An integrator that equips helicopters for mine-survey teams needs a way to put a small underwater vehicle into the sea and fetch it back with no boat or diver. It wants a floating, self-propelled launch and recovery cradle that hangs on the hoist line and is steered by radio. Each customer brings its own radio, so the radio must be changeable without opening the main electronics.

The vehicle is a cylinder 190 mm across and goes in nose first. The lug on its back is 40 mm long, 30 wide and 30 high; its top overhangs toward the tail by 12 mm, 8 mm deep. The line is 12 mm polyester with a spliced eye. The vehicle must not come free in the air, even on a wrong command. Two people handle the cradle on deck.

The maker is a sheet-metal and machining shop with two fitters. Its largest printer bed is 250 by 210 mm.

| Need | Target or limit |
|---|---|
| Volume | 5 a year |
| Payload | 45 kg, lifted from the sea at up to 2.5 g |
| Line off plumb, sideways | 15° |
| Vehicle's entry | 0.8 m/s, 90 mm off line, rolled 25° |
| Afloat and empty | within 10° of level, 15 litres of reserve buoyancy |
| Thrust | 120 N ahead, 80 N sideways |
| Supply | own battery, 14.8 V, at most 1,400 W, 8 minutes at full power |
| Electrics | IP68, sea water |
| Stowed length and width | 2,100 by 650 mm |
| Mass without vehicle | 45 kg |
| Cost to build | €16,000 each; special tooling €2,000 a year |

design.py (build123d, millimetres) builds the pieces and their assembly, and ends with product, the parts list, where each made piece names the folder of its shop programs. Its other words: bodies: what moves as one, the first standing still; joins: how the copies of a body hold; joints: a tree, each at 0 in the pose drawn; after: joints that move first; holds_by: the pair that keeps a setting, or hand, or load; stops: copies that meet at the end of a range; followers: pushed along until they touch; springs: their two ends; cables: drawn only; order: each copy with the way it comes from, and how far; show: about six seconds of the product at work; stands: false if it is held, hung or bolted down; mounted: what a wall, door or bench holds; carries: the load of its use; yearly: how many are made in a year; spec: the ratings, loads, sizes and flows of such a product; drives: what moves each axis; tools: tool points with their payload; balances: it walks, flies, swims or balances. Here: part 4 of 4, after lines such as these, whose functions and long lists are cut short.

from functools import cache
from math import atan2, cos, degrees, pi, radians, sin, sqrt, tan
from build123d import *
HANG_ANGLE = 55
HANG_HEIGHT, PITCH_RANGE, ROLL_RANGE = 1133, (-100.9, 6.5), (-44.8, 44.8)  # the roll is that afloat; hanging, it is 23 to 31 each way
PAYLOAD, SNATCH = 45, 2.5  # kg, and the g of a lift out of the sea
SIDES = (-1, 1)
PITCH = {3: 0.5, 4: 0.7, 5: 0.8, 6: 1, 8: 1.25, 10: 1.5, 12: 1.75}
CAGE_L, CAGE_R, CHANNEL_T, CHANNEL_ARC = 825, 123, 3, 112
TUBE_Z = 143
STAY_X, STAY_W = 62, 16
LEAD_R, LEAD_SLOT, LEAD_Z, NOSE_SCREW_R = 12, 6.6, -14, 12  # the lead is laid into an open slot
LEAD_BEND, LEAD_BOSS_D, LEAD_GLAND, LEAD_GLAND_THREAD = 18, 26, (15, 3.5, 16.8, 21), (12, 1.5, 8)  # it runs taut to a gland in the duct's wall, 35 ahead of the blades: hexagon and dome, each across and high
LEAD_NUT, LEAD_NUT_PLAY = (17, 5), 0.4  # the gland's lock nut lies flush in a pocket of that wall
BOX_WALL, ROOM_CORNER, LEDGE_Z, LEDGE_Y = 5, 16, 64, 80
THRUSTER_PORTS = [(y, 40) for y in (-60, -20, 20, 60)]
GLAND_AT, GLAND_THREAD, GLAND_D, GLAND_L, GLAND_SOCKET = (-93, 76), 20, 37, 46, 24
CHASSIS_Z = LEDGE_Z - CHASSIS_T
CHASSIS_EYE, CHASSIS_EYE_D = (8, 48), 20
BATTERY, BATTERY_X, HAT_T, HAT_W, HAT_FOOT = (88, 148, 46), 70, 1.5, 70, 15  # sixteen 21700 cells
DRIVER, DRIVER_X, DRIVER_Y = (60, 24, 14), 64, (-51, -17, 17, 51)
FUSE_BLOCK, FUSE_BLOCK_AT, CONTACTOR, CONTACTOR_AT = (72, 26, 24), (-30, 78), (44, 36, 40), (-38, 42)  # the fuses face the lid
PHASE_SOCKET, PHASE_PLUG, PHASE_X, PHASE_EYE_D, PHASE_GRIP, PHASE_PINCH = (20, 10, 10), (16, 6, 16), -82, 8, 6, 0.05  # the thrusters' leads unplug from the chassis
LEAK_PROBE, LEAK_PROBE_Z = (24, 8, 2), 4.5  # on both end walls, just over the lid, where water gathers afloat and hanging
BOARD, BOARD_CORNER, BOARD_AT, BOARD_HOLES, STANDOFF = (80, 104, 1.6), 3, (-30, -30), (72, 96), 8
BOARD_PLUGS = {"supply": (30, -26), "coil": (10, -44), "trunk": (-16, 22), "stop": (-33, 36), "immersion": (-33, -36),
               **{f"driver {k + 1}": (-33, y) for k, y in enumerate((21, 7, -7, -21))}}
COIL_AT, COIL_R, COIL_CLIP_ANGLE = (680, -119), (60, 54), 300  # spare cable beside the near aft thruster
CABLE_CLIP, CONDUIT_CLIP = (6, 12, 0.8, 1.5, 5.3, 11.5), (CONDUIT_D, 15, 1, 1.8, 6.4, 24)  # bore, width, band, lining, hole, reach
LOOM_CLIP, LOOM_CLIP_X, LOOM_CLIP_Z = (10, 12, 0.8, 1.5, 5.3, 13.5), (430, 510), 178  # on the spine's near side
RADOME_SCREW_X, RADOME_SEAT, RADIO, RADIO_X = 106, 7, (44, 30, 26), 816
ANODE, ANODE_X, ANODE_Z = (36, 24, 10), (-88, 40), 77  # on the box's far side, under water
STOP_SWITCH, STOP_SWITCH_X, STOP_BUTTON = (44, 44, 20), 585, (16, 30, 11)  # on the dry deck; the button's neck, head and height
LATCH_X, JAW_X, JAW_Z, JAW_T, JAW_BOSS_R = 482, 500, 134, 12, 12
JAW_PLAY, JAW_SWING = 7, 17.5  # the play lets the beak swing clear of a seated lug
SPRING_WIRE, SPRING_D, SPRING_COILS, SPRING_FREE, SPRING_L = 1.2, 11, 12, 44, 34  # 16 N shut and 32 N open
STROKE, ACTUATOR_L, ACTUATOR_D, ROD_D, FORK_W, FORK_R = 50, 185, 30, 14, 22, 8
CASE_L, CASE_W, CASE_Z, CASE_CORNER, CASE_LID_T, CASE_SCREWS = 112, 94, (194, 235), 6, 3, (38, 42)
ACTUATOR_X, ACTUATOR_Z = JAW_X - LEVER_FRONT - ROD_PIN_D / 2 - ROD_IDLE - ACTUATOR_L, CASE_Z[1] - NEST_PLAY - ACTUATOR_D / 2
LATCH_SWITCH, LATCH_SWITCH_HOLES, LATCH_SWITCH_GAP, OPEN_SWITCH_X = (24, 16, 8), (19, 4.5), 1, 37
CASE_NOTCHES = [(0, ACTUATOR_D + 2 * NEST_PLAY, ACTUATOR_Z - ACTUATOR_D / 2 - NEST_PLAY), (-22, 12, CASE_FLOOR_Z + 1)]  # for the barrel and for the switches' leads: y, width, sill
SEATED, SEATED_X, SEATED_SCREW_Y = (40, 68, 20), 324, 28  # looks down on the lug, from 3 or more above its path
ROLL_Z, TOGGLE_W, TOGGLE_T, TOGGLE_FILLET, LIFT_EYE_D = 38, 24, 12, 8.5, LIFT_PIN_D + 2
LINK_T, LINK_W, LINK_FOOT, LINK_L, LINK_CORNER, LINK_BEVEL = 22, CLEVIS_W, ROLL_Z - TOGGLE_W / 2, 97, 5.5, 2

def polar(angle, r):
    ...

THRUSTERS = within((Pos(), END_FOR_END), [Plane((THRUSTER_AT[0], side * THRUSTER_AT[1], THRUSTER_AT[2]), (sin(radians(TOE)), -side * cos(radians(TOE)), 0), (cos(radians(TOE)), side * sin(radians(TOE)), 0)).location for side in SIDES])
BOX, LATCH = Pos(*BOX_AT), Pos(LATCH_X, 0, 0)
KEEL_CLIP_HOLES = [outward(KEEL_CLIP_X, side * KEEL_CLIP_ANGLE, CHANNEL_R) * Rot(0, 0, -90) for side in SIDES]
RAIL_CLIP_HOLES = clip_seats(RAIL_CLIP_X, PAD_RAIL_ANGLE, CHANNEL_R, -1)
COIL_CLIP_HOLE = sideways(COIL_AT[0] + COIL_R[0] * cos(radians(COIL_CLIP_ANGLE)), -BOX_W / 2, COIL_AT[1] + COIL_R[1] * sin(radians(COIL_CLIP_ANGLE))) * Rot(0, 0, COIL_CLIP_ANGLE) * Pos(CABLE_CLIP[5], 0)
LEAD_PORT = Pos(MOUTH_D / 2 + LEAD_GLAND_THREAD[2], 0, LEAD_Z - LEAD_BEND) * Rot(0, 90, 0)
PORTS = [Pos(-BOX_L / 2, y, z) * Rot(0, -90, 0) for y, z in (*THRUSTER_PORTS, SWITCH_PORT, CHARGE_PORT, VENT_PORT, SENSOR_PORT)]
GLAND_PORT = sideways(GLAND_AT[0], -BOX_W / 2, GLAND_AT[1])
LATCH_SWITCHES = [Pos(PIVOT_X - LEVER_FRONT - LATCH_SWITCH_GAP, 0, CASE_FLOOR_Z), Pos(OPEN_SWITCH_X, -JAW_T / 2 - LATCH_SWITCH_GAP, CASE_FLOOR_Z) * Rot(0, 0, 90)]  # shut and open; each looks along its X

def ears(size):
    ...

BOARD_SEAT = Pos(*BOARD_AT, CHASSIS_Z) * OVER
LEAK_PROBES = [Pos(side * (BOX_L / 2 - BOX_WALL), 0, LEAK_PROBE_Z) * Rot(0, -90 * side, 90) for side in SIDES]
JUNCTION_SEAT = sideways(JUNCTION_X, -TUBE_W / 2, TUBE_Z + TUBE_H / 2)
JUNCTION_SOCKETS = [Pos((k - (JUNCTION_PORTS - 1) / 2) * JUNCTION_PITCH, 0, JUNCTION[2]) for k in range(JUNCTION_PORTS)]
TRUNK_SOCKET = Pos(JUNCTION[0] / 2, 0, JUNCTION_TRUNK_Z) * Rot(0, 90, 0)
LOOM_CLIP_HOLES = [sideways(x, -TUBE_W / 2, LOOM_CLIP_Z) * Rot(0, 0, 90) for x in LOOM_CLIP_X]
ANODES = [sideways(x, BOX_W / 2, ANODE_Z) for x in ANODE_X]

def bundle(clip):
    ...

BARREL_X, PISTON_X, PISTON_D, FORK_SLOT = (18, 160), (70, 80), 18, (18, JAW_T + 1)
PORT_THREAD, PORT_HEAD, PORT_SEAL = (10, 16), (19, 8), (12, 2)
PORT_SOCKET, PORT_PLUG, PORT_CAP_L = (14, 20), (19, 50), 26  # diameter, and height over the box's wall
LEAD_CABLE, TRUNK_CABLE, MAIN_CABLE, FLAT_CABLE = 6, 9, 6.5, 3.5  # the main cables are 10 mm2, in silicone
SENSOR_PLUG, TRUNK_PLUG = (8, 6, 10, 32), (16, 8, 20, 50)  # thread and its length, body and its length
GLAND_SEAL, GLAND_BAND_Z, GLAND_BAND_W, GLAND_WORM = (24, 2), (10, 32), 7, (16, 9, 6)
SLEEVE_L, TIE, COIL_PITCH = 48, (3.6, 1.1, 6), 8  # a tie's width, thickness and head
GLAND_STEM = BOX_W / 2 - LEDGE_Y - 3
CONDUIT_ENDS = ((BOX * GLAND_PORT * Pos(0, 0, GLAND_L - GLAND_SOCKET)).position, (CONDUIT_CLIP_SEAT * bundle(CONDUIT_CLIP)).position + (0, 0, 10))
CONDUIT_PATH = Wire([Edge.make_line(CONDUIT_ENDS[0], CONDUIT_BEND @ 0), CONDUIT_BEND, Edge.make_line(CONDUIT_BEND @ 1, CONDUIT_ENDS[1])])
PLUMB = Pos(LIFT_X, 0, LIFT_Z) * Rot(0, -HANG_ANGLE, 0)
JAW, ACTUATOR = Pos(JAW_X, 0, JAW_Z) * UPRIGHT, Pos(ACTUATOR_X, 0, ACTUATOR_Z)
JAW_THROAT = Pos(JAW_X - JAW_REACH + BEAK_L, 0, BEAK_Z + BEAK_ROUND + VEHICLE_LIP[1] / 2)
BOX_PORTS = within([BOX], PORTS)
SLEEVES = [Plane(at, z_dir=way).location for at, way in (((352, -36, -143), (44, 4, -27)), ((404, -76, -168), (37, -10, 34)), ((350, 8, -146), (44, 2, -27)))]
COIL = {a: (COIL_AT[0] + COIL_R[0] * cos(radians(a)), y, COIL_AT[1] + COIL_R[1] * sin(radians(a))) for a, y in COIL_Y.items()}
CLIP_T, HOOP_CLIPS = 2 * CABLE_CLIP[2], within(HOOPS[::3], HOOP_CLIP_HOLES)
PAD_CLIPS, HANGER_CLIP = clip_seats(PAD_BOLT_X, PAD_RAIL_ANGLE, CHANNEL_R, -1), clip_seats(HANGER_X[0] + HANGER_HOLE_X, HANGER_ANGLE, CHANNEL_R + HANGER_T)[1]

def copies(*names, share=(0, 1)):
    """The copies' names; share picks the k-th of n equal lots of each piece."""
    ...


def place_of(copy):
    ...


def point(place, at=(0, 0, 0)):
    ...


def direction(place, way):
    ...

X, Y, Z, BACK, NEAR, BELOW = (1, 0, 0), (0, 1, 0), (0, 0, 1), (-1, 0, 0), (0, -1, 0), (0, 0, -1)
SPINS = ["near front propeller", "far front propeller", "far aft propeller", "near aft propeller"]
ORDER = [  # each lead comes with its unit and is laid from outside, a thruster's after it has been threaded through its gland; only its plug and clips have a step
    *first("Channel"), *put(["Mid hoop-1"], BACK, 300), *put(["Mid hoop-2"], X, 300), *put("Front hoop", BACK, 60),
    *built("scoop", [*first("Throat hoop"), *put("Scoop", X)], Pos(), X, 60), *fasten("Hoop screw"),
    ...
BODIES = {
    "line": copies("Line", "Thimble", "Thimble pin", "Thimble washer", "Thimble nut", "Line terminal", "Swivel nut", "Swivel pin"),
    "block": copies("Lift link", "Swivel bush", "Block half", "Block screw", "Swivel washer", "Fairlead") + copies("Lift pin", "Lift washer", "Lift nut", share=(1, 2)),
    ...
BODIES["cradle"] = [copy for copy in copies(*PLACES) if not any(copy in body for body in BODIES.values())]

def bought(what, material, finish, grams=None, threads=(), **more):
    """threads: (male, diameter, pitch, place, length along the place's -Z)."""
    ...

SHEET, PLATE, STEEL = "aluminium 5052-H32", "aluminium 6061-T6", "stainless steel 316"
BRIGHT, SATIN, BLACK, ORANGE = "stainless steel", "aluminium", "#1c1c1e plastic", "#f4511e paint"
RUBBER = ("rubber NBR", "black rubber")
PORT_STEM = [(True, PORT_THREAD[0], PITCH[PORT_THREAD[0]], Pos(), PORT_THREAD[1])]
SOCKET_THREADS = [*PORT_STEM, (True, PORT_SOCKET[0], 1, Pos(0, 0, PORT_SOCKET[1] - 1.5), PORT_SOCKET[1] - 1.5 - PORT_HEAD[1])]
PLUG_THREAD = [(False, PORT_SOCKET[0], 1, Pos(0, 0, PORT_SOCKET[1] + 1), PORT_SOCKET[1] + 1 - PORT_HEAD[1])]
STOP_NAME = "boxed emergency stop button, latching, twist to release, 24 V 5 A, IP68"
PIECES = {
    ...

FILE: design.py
    "Speed controller": bought("reversible sensorless brushless speed controller 7 to 26 V, 30 A, opto-isolated input", "aluminium", "blue paint", 35),
    "Fuse block": bought("fuse block, 4 ways with 30 A blade fuses, 125 A main fuse and a negative bus", "PBT-GF30", BLACK, 110),
    "Contactor": bought("sealed DC contactor 120 A, coil 9 to 36 V 3 W", "PBT-GF30", BLACK, 140),
    "Radio modem": bought("potted two-way radio modem 900 MHz with its aerial, 5 V 0.2 A, serial link, IP68", "ABS", BLACK, 50),
    "Stop switch": bought(STOP_NAME, "PBT-GF30", "yellow plastic", 60),
    "Stop button": bought(STOP_NAME, "PBT-GF30", "red plastic", 8),
    "Immersion sensor": bought("bulkhead immersion sensor M10, 5 V, IP68", STEEL, BRIGHT, 25, PORT_STEM),
    "Leak probe": bought("self-adhesive leak probe 24 x 8, 5 V", "PBT-GF30", BLACK, 1),
    "Vent plug": bought("bulkhead pressure relief valve M10, opens at 0.3 bar, with a vacuum test port, IP68", "aluminium", "blue paint", 16, PORT_STEM),
    "Thruster socket": bought("keyed bulkhead socket M10, 3 poles, 30 A, with leads, IP68", "aluminium", "black paint", 18, SOCKET_THREADS),
    "Stop socket": bought("keyed bulkhead socket M10, 2 poles, 5 A, with leads, IP68", "aluminium", "black paint", 16, SOCKET_THREADS),
    "Charge socket": bought("keyed bulkhead socket M10, 4 poles, 10 A, with leads, IP68", "aluminium", "black paint", 18, SOCKET_THREADS),
    "Thruster plug": bought("keyed field-wired cable plug, 3 poles, 30 A, with cable grip and locking sleeve, IP68", "TPU", BLACK, 16, PLUG_THREAD),
    "Stop plug": bought("keyed moulded cable plug, 2 poles, 5 A, with locking sleeve, IP68", "TPU", BLACK, 14, PLUG_THREAD),
    "Charge cap": bought("sealing cap for a bulkhead socket, IP68", "TPU", BLACK, 5, PLUG_THREAD),
    "Phase socket": bought("keyed panel socket, 3 poles, 30 A", "PA6", "yellow plastic", 6),
    "Phase plug": bought("keyed cable plug, 3 poles, 30 A", "PA6", "yellow plastic", 4),
    "Port seal": bought("ORING {}x{}".format(*PORT_SEAL), *RUBBER),
    "Port nut": bought("ISO4035 M10", STEEL, BRIGHT),
    "Lid seal": bought("O-ring 285 x 3, NBR", *RUBBER),
    "Conduit gland": bought("cable gland M20 x 1.5 for 9 mm cable, with a socket for 30 mm conduit, IP68", "PA6", BLACK, 40, [(True, GLAND_THREAD, 1.5, Pos(), GLAND_STEM)]),
    "Lead gland": bought("strain-relief gland M12 x 1.5 for 6 mm cable, thread 8 long, without sealing ring, nylon", "PA6", BLACK, 4, [(True, *LEAD_GLAND_THREAD[:2], Pos(), LEAD_GLAND_THREAD[2])]),
    "Lead nut": bought("lock nut for cable gland M12 x 1.5, nylon", "PA6", BLACK, 1, [(False, *LEAD_GLAND_THREAD[:2], Pos(0, 0, LEAD_NUT[1]), LEAD_NUT[1])]),
    "Gland seal": bought("ORING {}x{}".format(*GLAND_SEAL), *RUBBER),
    "Gland band": bought("worm-drive hose clamp 25 to 40 mm, stainless", STEEL, BRIGHT),
    "Conduit": bought("corrugated flexible conduit 30 mm", "TPE", "#b4b8bc plastic", 70, flexible=True),
    "Conduit clip": bought("stainless P-clip for 30 mm with rubber lining, M6", STEEL, BRIGHT, 21),
    "Cable clip": bought("stainless P-clip for 6 mm with rubber lining, M5", STEEL, BRIGHT, 5),
    "Cable sleeve": bought("adhesive heat-shrink marker sleeve 9 x 48", "TPE", "#e0c21c plastic"),
    "Cable tie": bought("cable tie 3.6 x 140, nylon, 180 N", "PA6", BLACK, flexible=True),
    "Loom clip": bought("stainless P-clip for 10 mm with rubber lining, M5", STEEL, BRIGHT, 6),
    "Junction box": bought("potted distribution box, five keyed M8 sockets to a 12-pole M16 socket, 3 A a pole, IP68", "TPU", BLACK, 110,
                           [(False, thread, 1, place, reach + 1) for places, (thread, reach, *_) in ((JUNCTION_SOCKETS, SENSOR_PLUG), ([TRUNK_SOCKET], TRUNK_PLUG)) for place in places]),
    "Sensor plug": bought("moulded cable plug M8 A, 4 pins, straight, 30 V, 3 A, IP68", "TPU", BLACK, 6, [(True, SENSOR_PLUG[0], 1, Pos(), SENSOR_PLUG[1])]),
    "Trunk plug": bought("moulded cable plug M16, 12 pins, straight, 3 A, IP68", "TPU", BLACK, 25, [(True, TRUNK_PLUG[0], 1, Pos(), TRUNK_PLUG[1])]),
    "Chassis grommet": bought("push-in tapered grommet, hole 20, bore 15, panel 4", "rubber", "black rubber", flexible=True),
    "Standoff": bought("brass board pillar M3, 8 high, with a 6 mm stud", "brass", "brass", 1.8, [(True, 3, PITCH[3], Pos(), 6), (False, 3, PITCH[3], Pos(0, 0, STANDOFF), 6)]),
    "Anode": bought("zinc anode 36 x 24 x 10 with two ears", "zinc", "zinc", 65),
}

JOINS = [
    ["Scoop-1", "Throat hoop-1", "weld"], ["Battery cushion-1", "Chassis-1", "glue"], ["Buffer-1", "End stop-1", "glue"],
    ["Line-1", "Thimble-1", "linked"], ["Swivel pin-1", "Line terminal-1", "press"],
    ["Conduit clip-1", "Conduit-1", "clamp"], ["Conduit gland-1", "Conduit-1", "press"], ["Chassis grommet-1", "Chassis-1", "snap"],
    *[[copy, "Conduit gland-1", "clamp"] for copy in copies("Gland band")],
    *[[copy, "Box-1", "glue"] for copy in copies("Leak probe")],
    *[[copy, socket, "press"] for copy, socket in zip(copies("Phase plug"), copies("Phase socket"))],
    *[[copy, "Actuator lug-1", "press"] for copy in copies("Lug bush")],
    *[[copy, "Boom-1", "glue"] for copy in copies("Boom float")],
    *[[copy, "Jaw-1", "press"] for copy in copies("Jaw bush")],
    *[[copy, "Toggle-1", "press"] for copy in copies("Toggle bush", "Link bush")], ["Swivel bush-1", "Lift link-1", "press"],
    *[[copy, f"{seat}-{k + 1}", how] for k in range(4) for name, seat, how in (("Shaft bush", "Motor base", "press"), ("Stator", "Motor base", "glue"), ("Foot insert", "Duct", "press"))
      for copy in copies(name, share=(k, 4))],  # the knurled inserts are pressed in hot
]


def cable(d, finish, frame, *way):
    """Through points of the frame. A point may bring its own heading; the others head from the point before to the point after."""
    spots = [Vector(*p[:3]) for p in way]
    headings = [p[3] if len(p) > 3 else tuple((p1 - p0).normalized() + (p2 - p1).normalized()) for p, p0, p1, p2 in zip(way, [2 * spots[0] - spots[1], *spots], spots, [*spots[1:], 2 * spots[-1] - spots[-2]])]
    return {"d": d, "finish": finish, "through": [["cradle", point(frame, spot), direction(frame, heading)] for spot, heading in zip(spots, headings)]}


def on_axis(place, *heights, heading=1):
    """Points on a place's Z, heading along it or against it."""
    return [(*(place * Pos(0, 0, z)).position, tuple(Plane(place).z_dir * heading)) for z in heights]


def plug(name, heading=1):
    return on_axis(BOARD_SEAT * Pos(*BOARD_PLUGS[name], STANDOFF + BOARD[2]), *(0, 7)[::heading], heading=heading)


def round_cage(x, angle, r):
    return x, *polar(angle, r)


def in_clip(seat, way=X):
    """Through a cable clip, in the sense that lies nearer to the way."""
    along = Plane(seat).y_dir
    along *= 1 if along.dot(Vector(way)) > 0 else -1
    return [(*(seat * bundle(CABLE_CLIP)).position + along * (end * CABLE_CLIP[1] / 2), tuple(along)) for end in SIDES]


def in_frame(frame, *way):
    return [(*(frame * Pos(*p[:3])).position, *[tuple((frame * Pos(*heading)).position - frame.position) for heading in p[3:]]) for p in way]


def thruster_cable(k, port, *way):
    """From the stator's lead, straight out through the gland in the duct's wall, to its plug on the box."""
    start = in_frame(THRUSTERS[k], (LEAD_R, 0, LEAD_Z, BELOW), (LEAD_R + LEAD_BEND, 0, LEAD_Z - LEAD_BEND, X))
    return cable(LEAD_CABLE, LEAD, Pos(), *start, *on_axis(THRUSTERS[k] * LEAD_PORT, LEAD_GLAND[3]), *way, *into(port))


def into(port):
    return on_axis(BOX_PORTS[port], PORT_PLUG[1] + 4, PORT_PLUG[1], heading=-1)


def out_of(port):
    return on_axis(PORTS[port], -PORT_THREAD[1], heading=-1)


def front_run(side):
    """Along the lower guide, over the hoop, and round to the keel."""
    k = SIDES.index(side)
    return [*in_clip(HOOP_CLIPS[k]), *in_clip(PAD_CLIPS[k]), (*round_cage(220, side * 56, 138), X), round_cage(252, side * 52, 139), round_cage(270, side * 38, 137), round_cage(281, (-22, 13)[k], 134), *in_clip(KEEL_CLIP_HOLES[k])]


def coiled(start, end):
    """A stretch of the spare cable; at the top it runs square through its tie."""
    return [(*spot, BACK) if a % 360 == 90 else spot for a, spot in COIL.items() if start < a < end]


def in_loom(k, across, up, heading=1):
    return [(*(LOOM_CLIP_HOLES[k] * bundle(LOOM_CLIP)).position + (heading * dx, across, up), (heading, 0, 0)) for dx in (-8, 8)]


def to_junction(k, side):
    """A loop from one side into a plug of the junction box."""
    return in_frame(JUNCTION_SEAT * JUNCTION_SOCKETS[k], (side * 16, 0, SENSOR_PLUG[3] + 16 + 5 * k * (side < 0), (-side, 0, 0)), (0, 0, SENSOR_PLUG[3], BELOW))


LEAD, RED = "black rubber", "red plastic"
DRIVER_LEAD_Z, DRIVER_FACE, BATTERY_FACE, CONTACTOR_FACE = LEDGE_Z + 8, DRIVER_X - DRIVER[0] / 2, BATTERY_X - BATTERY[0] / 2, CONTACTOR_AT[0] + CONTACTOR[0] / 2
FUSE_END, FUSE_SIDE, PHASE_PLUG_Z = FUSE_BLOCK_AT[0] + FUSE_BLOCK[0] / 2, FUSE_BLOCK_AT[1] - FUSE_BLOCK[1] / 2, CHASSIS_Z - PHASE_SOCKET[2] + PHASE_GRIP - PHASE_PLUG[2]
EYE_LANES = [(CHASSIS_EYE[0] + 3 * u, CHASSIS_EYE[1] + 3 * v) for u, v in ((-1, 1), (-1, -1), (1, -1), (1, 1))]
IN_CONDUIT = [(*CONDUIT_PATH @ (k / 12), tuple(CONDUIT_PATH % (k / 12))) for k in range(13)]
NOTCH = (LATCH_X + CASE_L / 2, CASE_NOTCHES[1][0])

# Rails
#   14.8 V, 120 A at the peak: battery, contactor, fuse block, four 30 A speed controllers, four thrusters of 25 A on three cores each.
#   14.8 V, 5 A: battery, the board's own fuse, the stop button on the deck; from it the contactor's coil (switched by a transistor),
#     the latch's bridge for the actuator (pulsed down to 12 V, limited to 2.4 A), and three proximity switches (jaw open, jaw shut, vehicle seated).
#   5 V, 0.4 A: the board's regulator; from it the microcontroller, the radio modem, the immersion sensor, two leak probes and the speed controllers' inputs.
#   16.8 V, 10 A: an outside charger, the capped socket on the box, the battery's charge port, which is dead unless it is charged.
# The stop button is the main switch too, and cuts all five drives; a lost link or a leak drops the contactor.
# Without power the rod stays where it is: drawn in, it leaves the jaw to its spring; run out, it holds the jaw open.
# A gate on the board passes "open" to the latch's bridge only while the immersion sensor is wet; a broken lead reads dry.
# The modem sends back "locked" (vehicle seated and jaw shut), "open", "leak" and the battery's voltage.
# One 12-core trunk cable serves the junction box, into which the actuator, the switches and the modem are plugged.
CABLES = [
    thruster_cable(0, 1, *front_run(-1), *on_axis(SLEEVES[0], -2, SLEEVE_L + 2), (428, -14, -199)),
    thruster_cable(1, 2, *front_run(1), *on_axis(SLEEVES[2], -2, SLEEVE_L + 2), (430, 15, -199)),
    thruster_cable(2, 3, *in_clip(HOOP_CLIPS[3], BACK), round_cage(765, 48, 143), *in_clip(HANGER_CLIP, BACK), round_cage(628, 51, 138), round_cage(585, 54, 138), *in_clip(RAIL_CLIP_HOLES[1], BACK),
                   (460, 102, -104), (430, 84, -160), (440, 64, -202)),
    thruster_cable(3, 0, *in_clip(HOOP_CLIPS[2], BACK), round_cage(765, -48, 144), (722, -120, -80), *coiled(0, COIL_CLIP_ANGLE), *in_clip(COIL_CLIP_HOLE),
                   *coiled(COIL_CLIP_ANGLE, 720), (590, -124, -82), *in_clip(RAIL_CLIP_HOLES[0], BACK), (480, -102, -96),
                   *on_axis(SLEEVES[1], SLEEVE_L + 2, -2, heading=-1), (396, -66, -196), (430, -60, -210)),
    cable(MAIN_CABLE, RED, BOX, (BATTERY_FACE, 50, 28), (CONTACTOR_FACE, 50, 28)),
    cable(MAIN_CABLE, RED, BOX, (CONTACTOR_AT[0], CONTACTOR_AT[1] + CONTACTOR[1] / 2, 46), (CONTACTOR_AT[0], FUSE_SIDE, 46)),
    cable(MAIN_CABLE, LEAD, BOX, (BATTERY_FACE, 69, 46), (FUSE_END, 69, 46)),
    *[cable(FLAT_CABLE, RED, BOX, (x - 9, FUSE_SIDE, 42, NEAR), (x, y, 56, Z), (x, y, 66, Z), *way, (DRIVER_FACE, at - 7, DRIVER_LEAD_Z, X))
      for (x, y), at, way in zip(EYE_LANES, DRIVER_Y, ([(-8, 36, 84), (-2, -35, 82)], [(3, 28, 81), (12, -12, 78)], [(14, 28, 79)], [(19, 49, 74.5)]))],
    *[cable(FLAT_CABLE, LEAD, BOX, (DRIVER_FACE, at + 7, DRIVER_LEAD_Z, BACK), (PHASE_X + 12, y, 77, BACK), (PHASE_X, y, LEDGE_Z + 1, BELOW)) for at, (y, _) in zip(DRIVER_Y, THRUSTER_PORTS)],
    *[cable(FLAT_CABLE, LEAD, BOX, *out_of(k), (-108, y, 26, BELOW), (-95, y, 13, X), (PHASE_X, y, 26, Z), (PHASE_X, y, PHASE_PLUG_Z, Z)) for k, (y, _) in enumerate(THRUSTER_PORTS)],
    cable(3, RED, BOX, *plug("supply"), (8, -24, 28, NEAR), (BATTERY_FACE, -50, 28, X)),
    cable(2, LEAD, BOX, *plug("coil"), (-20, CONTACTOR_AT[1] - CONTACTOR[1] / 2, 34, Y)),
    cable(3, LEAD, BOX, *out_of(4), (-106, -8, 54), (-96, -6, 26), (-70, -22, 22), (-62, -52, 28), *plug("stop", -1)),
    cable(4, RED, BOX, *out_of(5), (-104, 44, 50), (-92, 40, 20), (-66, 42, 11, X), (0, 54, 14), (BATTERY_FACE, 58, 18, X)),
    cable(3, LEAD, BOX, *out_of(7), (-106, 8, 54), (-94, 4, 32), (-76, 5, 28), *plug("immersion", -1)),
    *[cable(2, "white plastic", BOX, *on_axis(probe, LEAK_PROBE[2]), *way, *plug("immersion", -1)) for probe, way in zip(LEAK_PROBES, ([(-76, 2, 12)], [(0, 0, LEAK_PROBE_Z, BACK), (-52, 4, 14)]))],
    *[cable(2, "white plastic", BOX, *plug(f"driver {k + 1}"), (-76, 4 * k - 46, 32, BACK), (-96, 4 * k - 46, 56, Z), (-70, 4 * k - 46, 85, X), (0, y, 87, X), (DRIVER_FACE, y, DRIVER_LEAD_Z + 3, X))
      for k, y in enumerate(DRIVER_Y)],
    cable(TRUNK_CABLE, LEAD, Pos(), *in_frame(BOX, *plug("trunk"), (-76, -44, 14, BACK), (-107, -38, 42), (-101, -52, 69)), *on_axis(BOX * GLAND_PORT, -GLAND_STEM - 4), *IN_CONDUIT[:-1],
          (*CONDUIT_ENDS[1] + (-5, -3, 0), (-1, 0, 6)), (823, -123, -100), round_cage(834, -63, 152), round_cage(852, -95, 150), round_cage(852, -130, 162), (838, -92, 152), *on_axis(JUNCTION_SEAT * TRUNK_SOCKET, TRUNK_PLUG[3] + 12, TRUNK_PLUG[3], heading=-1)),
    cable(4, LEAD, Pos(), (ACTUATOR_X + 30, -ACTUATOR_D / 2, ACTUATOR_Z, NEAR), (316, -50, 212), (350, -62, 184), *in_loom(0, 2.3, 1.8), *in_loom(1, 2.3, 1.8), (580, -100, 166), *to_junction(0, -1)),
    cable(4, LEAD, Pos(), (SEATED_X, -SEATED[1] / 2, TUBE_Z - SEATED[2] / 2, NEAR), (334, -60, 137), (375, -62, 158), *in_loom(0, -2.3, 1.8), *in_loom(1, -2.3, 1.8), (578, -108, 163), *to_junction(1, -1)),
    cable(3, LEAD, Pos(), *in_frame(LATCH * LATCH_SWITCHES[0], (-LATCH_SWITCH[0], 0, 4, BACK), (-35, -11, 5, NEAR), (-22, -22, 10), (10, -22, 13, X)), (*NOTCH, 212, X), (560, -52, 208), (596, -120, 182), *to_junction(2, -1)),
    cable(3, LEAD, Pos(), (LATCH_X + OPEN_SWITCH_X + LATCH_SWITCH[1] / 2, NOTCH[1], 205, X), (*NOTCH, 205, X), (556, -52, 203), (590, -124, 176), *to_junction(3, -1)),
    cable(4, LEAD, Pos(), (RADIO_X - 16, -RADIO[1] / 2, 208, NEAR), (794, -38, 208, NEAR), (790, -53.5, 193, BELOW), (778, -82, 176), (758, -118, 170), *to_junction(4, 1)),
    cable(5, LEAD, Pos(), (STOP_SWITCH_X + 10, -STOP_SWITCH[1] / 2, 203, NEAR), (590, -52, 198), (566, -62, 170), *in_loom(1, 0, -2.4, -1), *in_loom(0, 0, -2.4, -1), (402, -80, 148),
          *[round_cage(398, a, 133) for a in (-125, -100, -75, -50)], round_cage(398, -25, 142), (425, -24, -172), *into(4)),

    cable(3, "green plastic", Pos(), *on_axis(BOX * ANODES[1] * ears(ANODE)[1], 4), (742, 128, -150), (756, 135, -70), (763, 135, -STAY_W / 2 + 3, Z)),  # bonds the frame to the anodes
]

product = {
    "name": "Launch and recovery cradle with four thrusters",
    "yearly": 5,
    "pieces": PIECES,
    "bodies": BODIES,
    "joins": JOINS,
    "joints": [
        {"name": "yaw", "type": "hinge", "on": "line", "moves": "block", "at": point(PLUMB, (0, 0, LINK_L)), "axis": [0, 0, 1], "holds_by": "load"},
        {"name": "roll", "type": "hinge", "on": "block", "moves": "toggle", "at": point(PLUMB, (0, 0, ROLL_Z)), "axis": [1, 0, 0], "range": ROLL_RANGE, "after": {"pitch": -HANG_ANGLE}, "holds_by": "load"},
        {"name": "pitch", "type": "hinge", "on": "toggle", "moves": "cradle", "at": point(PLUMB), "axis": [0, 1, 0], "range": PITCH_RANGE, "holds_by": "load"},
        *[{"name": spin, "type": "hinge", "on": "cradle", "moves": spin, "at": point(place), "axis": direction(place, Z)} for spin, place in zip(SPINS, THRUSTERS)],
        {"name": "latch", "type": "slide", "on": "cradle", "moves": "rod", "at": point(ACTUATOR, (BARREL_X[1], 0, 0)), "axis": direction(ACTUATOR, X), "range": [0, STROKE]},
        {"name": "jaw", "type": "hinge", "on": "cradle", "moves": "jaw", "at": point(JAW), "axis": [0, 1, 0], "range": [0, JAW_SWING]},
    ],
    "followers": [{"joint": "jaw", "between": ["Jaw-1", "Actuator pin-2"], "toward": -1}],
    "springs": [{"copy": "Jaw spring-1", "from": ["jaw", point(place_of("Jaw spring-1"))], "to": ["cradle", point(place_of("Jaw spring-1"), (0, 0, SPRING_L))]}],
    "stops": [
        {"joint": "pitch", "at": PITCH_RANGE[0], "between": ["Block half-1", "Actuator lug-1"]},
        {"joint": "pitch", "at": PITCH_RANGE[1], "between": ["Block half-1", "Spine-1"]},
        *[{"joint": "roll", "at": end, "between": [half, "Lift clevis-1"]} for end, half in zip(ROLL_RANGE, copies("Block half"))],
        {"joint": "jaw", "at": 0, "between": ["Jaw-1", "Jaw pin-2"]},
        {"joint": "jaw", "at": JAW_SWING, "between": ["Jaw-1", "Latch housing-1"]},
        *[{"joint": "latch", "at": end, "between": ["Actuator rod-1", "Actuator case-1"]} for end in (0, STROKE)],
    ],
    "drives": [
        *[{"joint": spin, "by": copies("Stator", "Rotor", share=(k, 4)), "rated": 0.5, "peak": 0.6, "speed": 18000} for k, spin in enumerate(SPINS)],
        {"joint": "latch", "by": ["Actuator case-1", "Actuator rod-1"], "rated": 200, "peak": 300, "speed": 17, "brake": True},
    ],
    "tools": [{"on": "Channel-1", "at": point(Pos(CAGE_L / 2, 0, 0)), "payload_kg": PAYLOAD}],
    "carries": [{"on": ["Jaw-1"], "newtons": round(9.81 * PAYLOAD), "way": direction(Pos(), X)}],
    "cables": CABLES,
    "order": ORDER,
    "show": [
        {"move": {"pitch": -HANG_ANGLE}, "seconds": 1.5},
        {"move": {"latch": STROKE}, "seconds": 1},
        {"move": {"yaw": 60, "roll": 15, **{spin: 1440 * (-1) ** k for k, spin in enumerate(SPINS)}}, "seconds": 1.5, "steady": True},
        {"move": {"yaw": 0, "roll": 0, **{spin: 0 for spin in SPINS}}, "seconds": 1.5, "steady": True},
        {"move": {"latch": 0}, "seconds": 1},
        {"move": {"pitch": 0}, "seconds": 1.5},
    ],
    "stands": False,
    "balances": True,  # afloat it displaces 37 of its 58 litres, with the waterline at z = 87 and the scoop 5 degrees up
    "mounted": ["Line-1"],
    "spec": {
        "grams": 34000,
        "volts": 14.8, "watts": 1400, "ip": 68,
        "loads": [{"on": "Jaw-1", "newtons": round(9.81 * PAYLOAD * SNATCH), "way": direction(Pos(), X), "at": point(JAW_THROAT)}],
    },
}
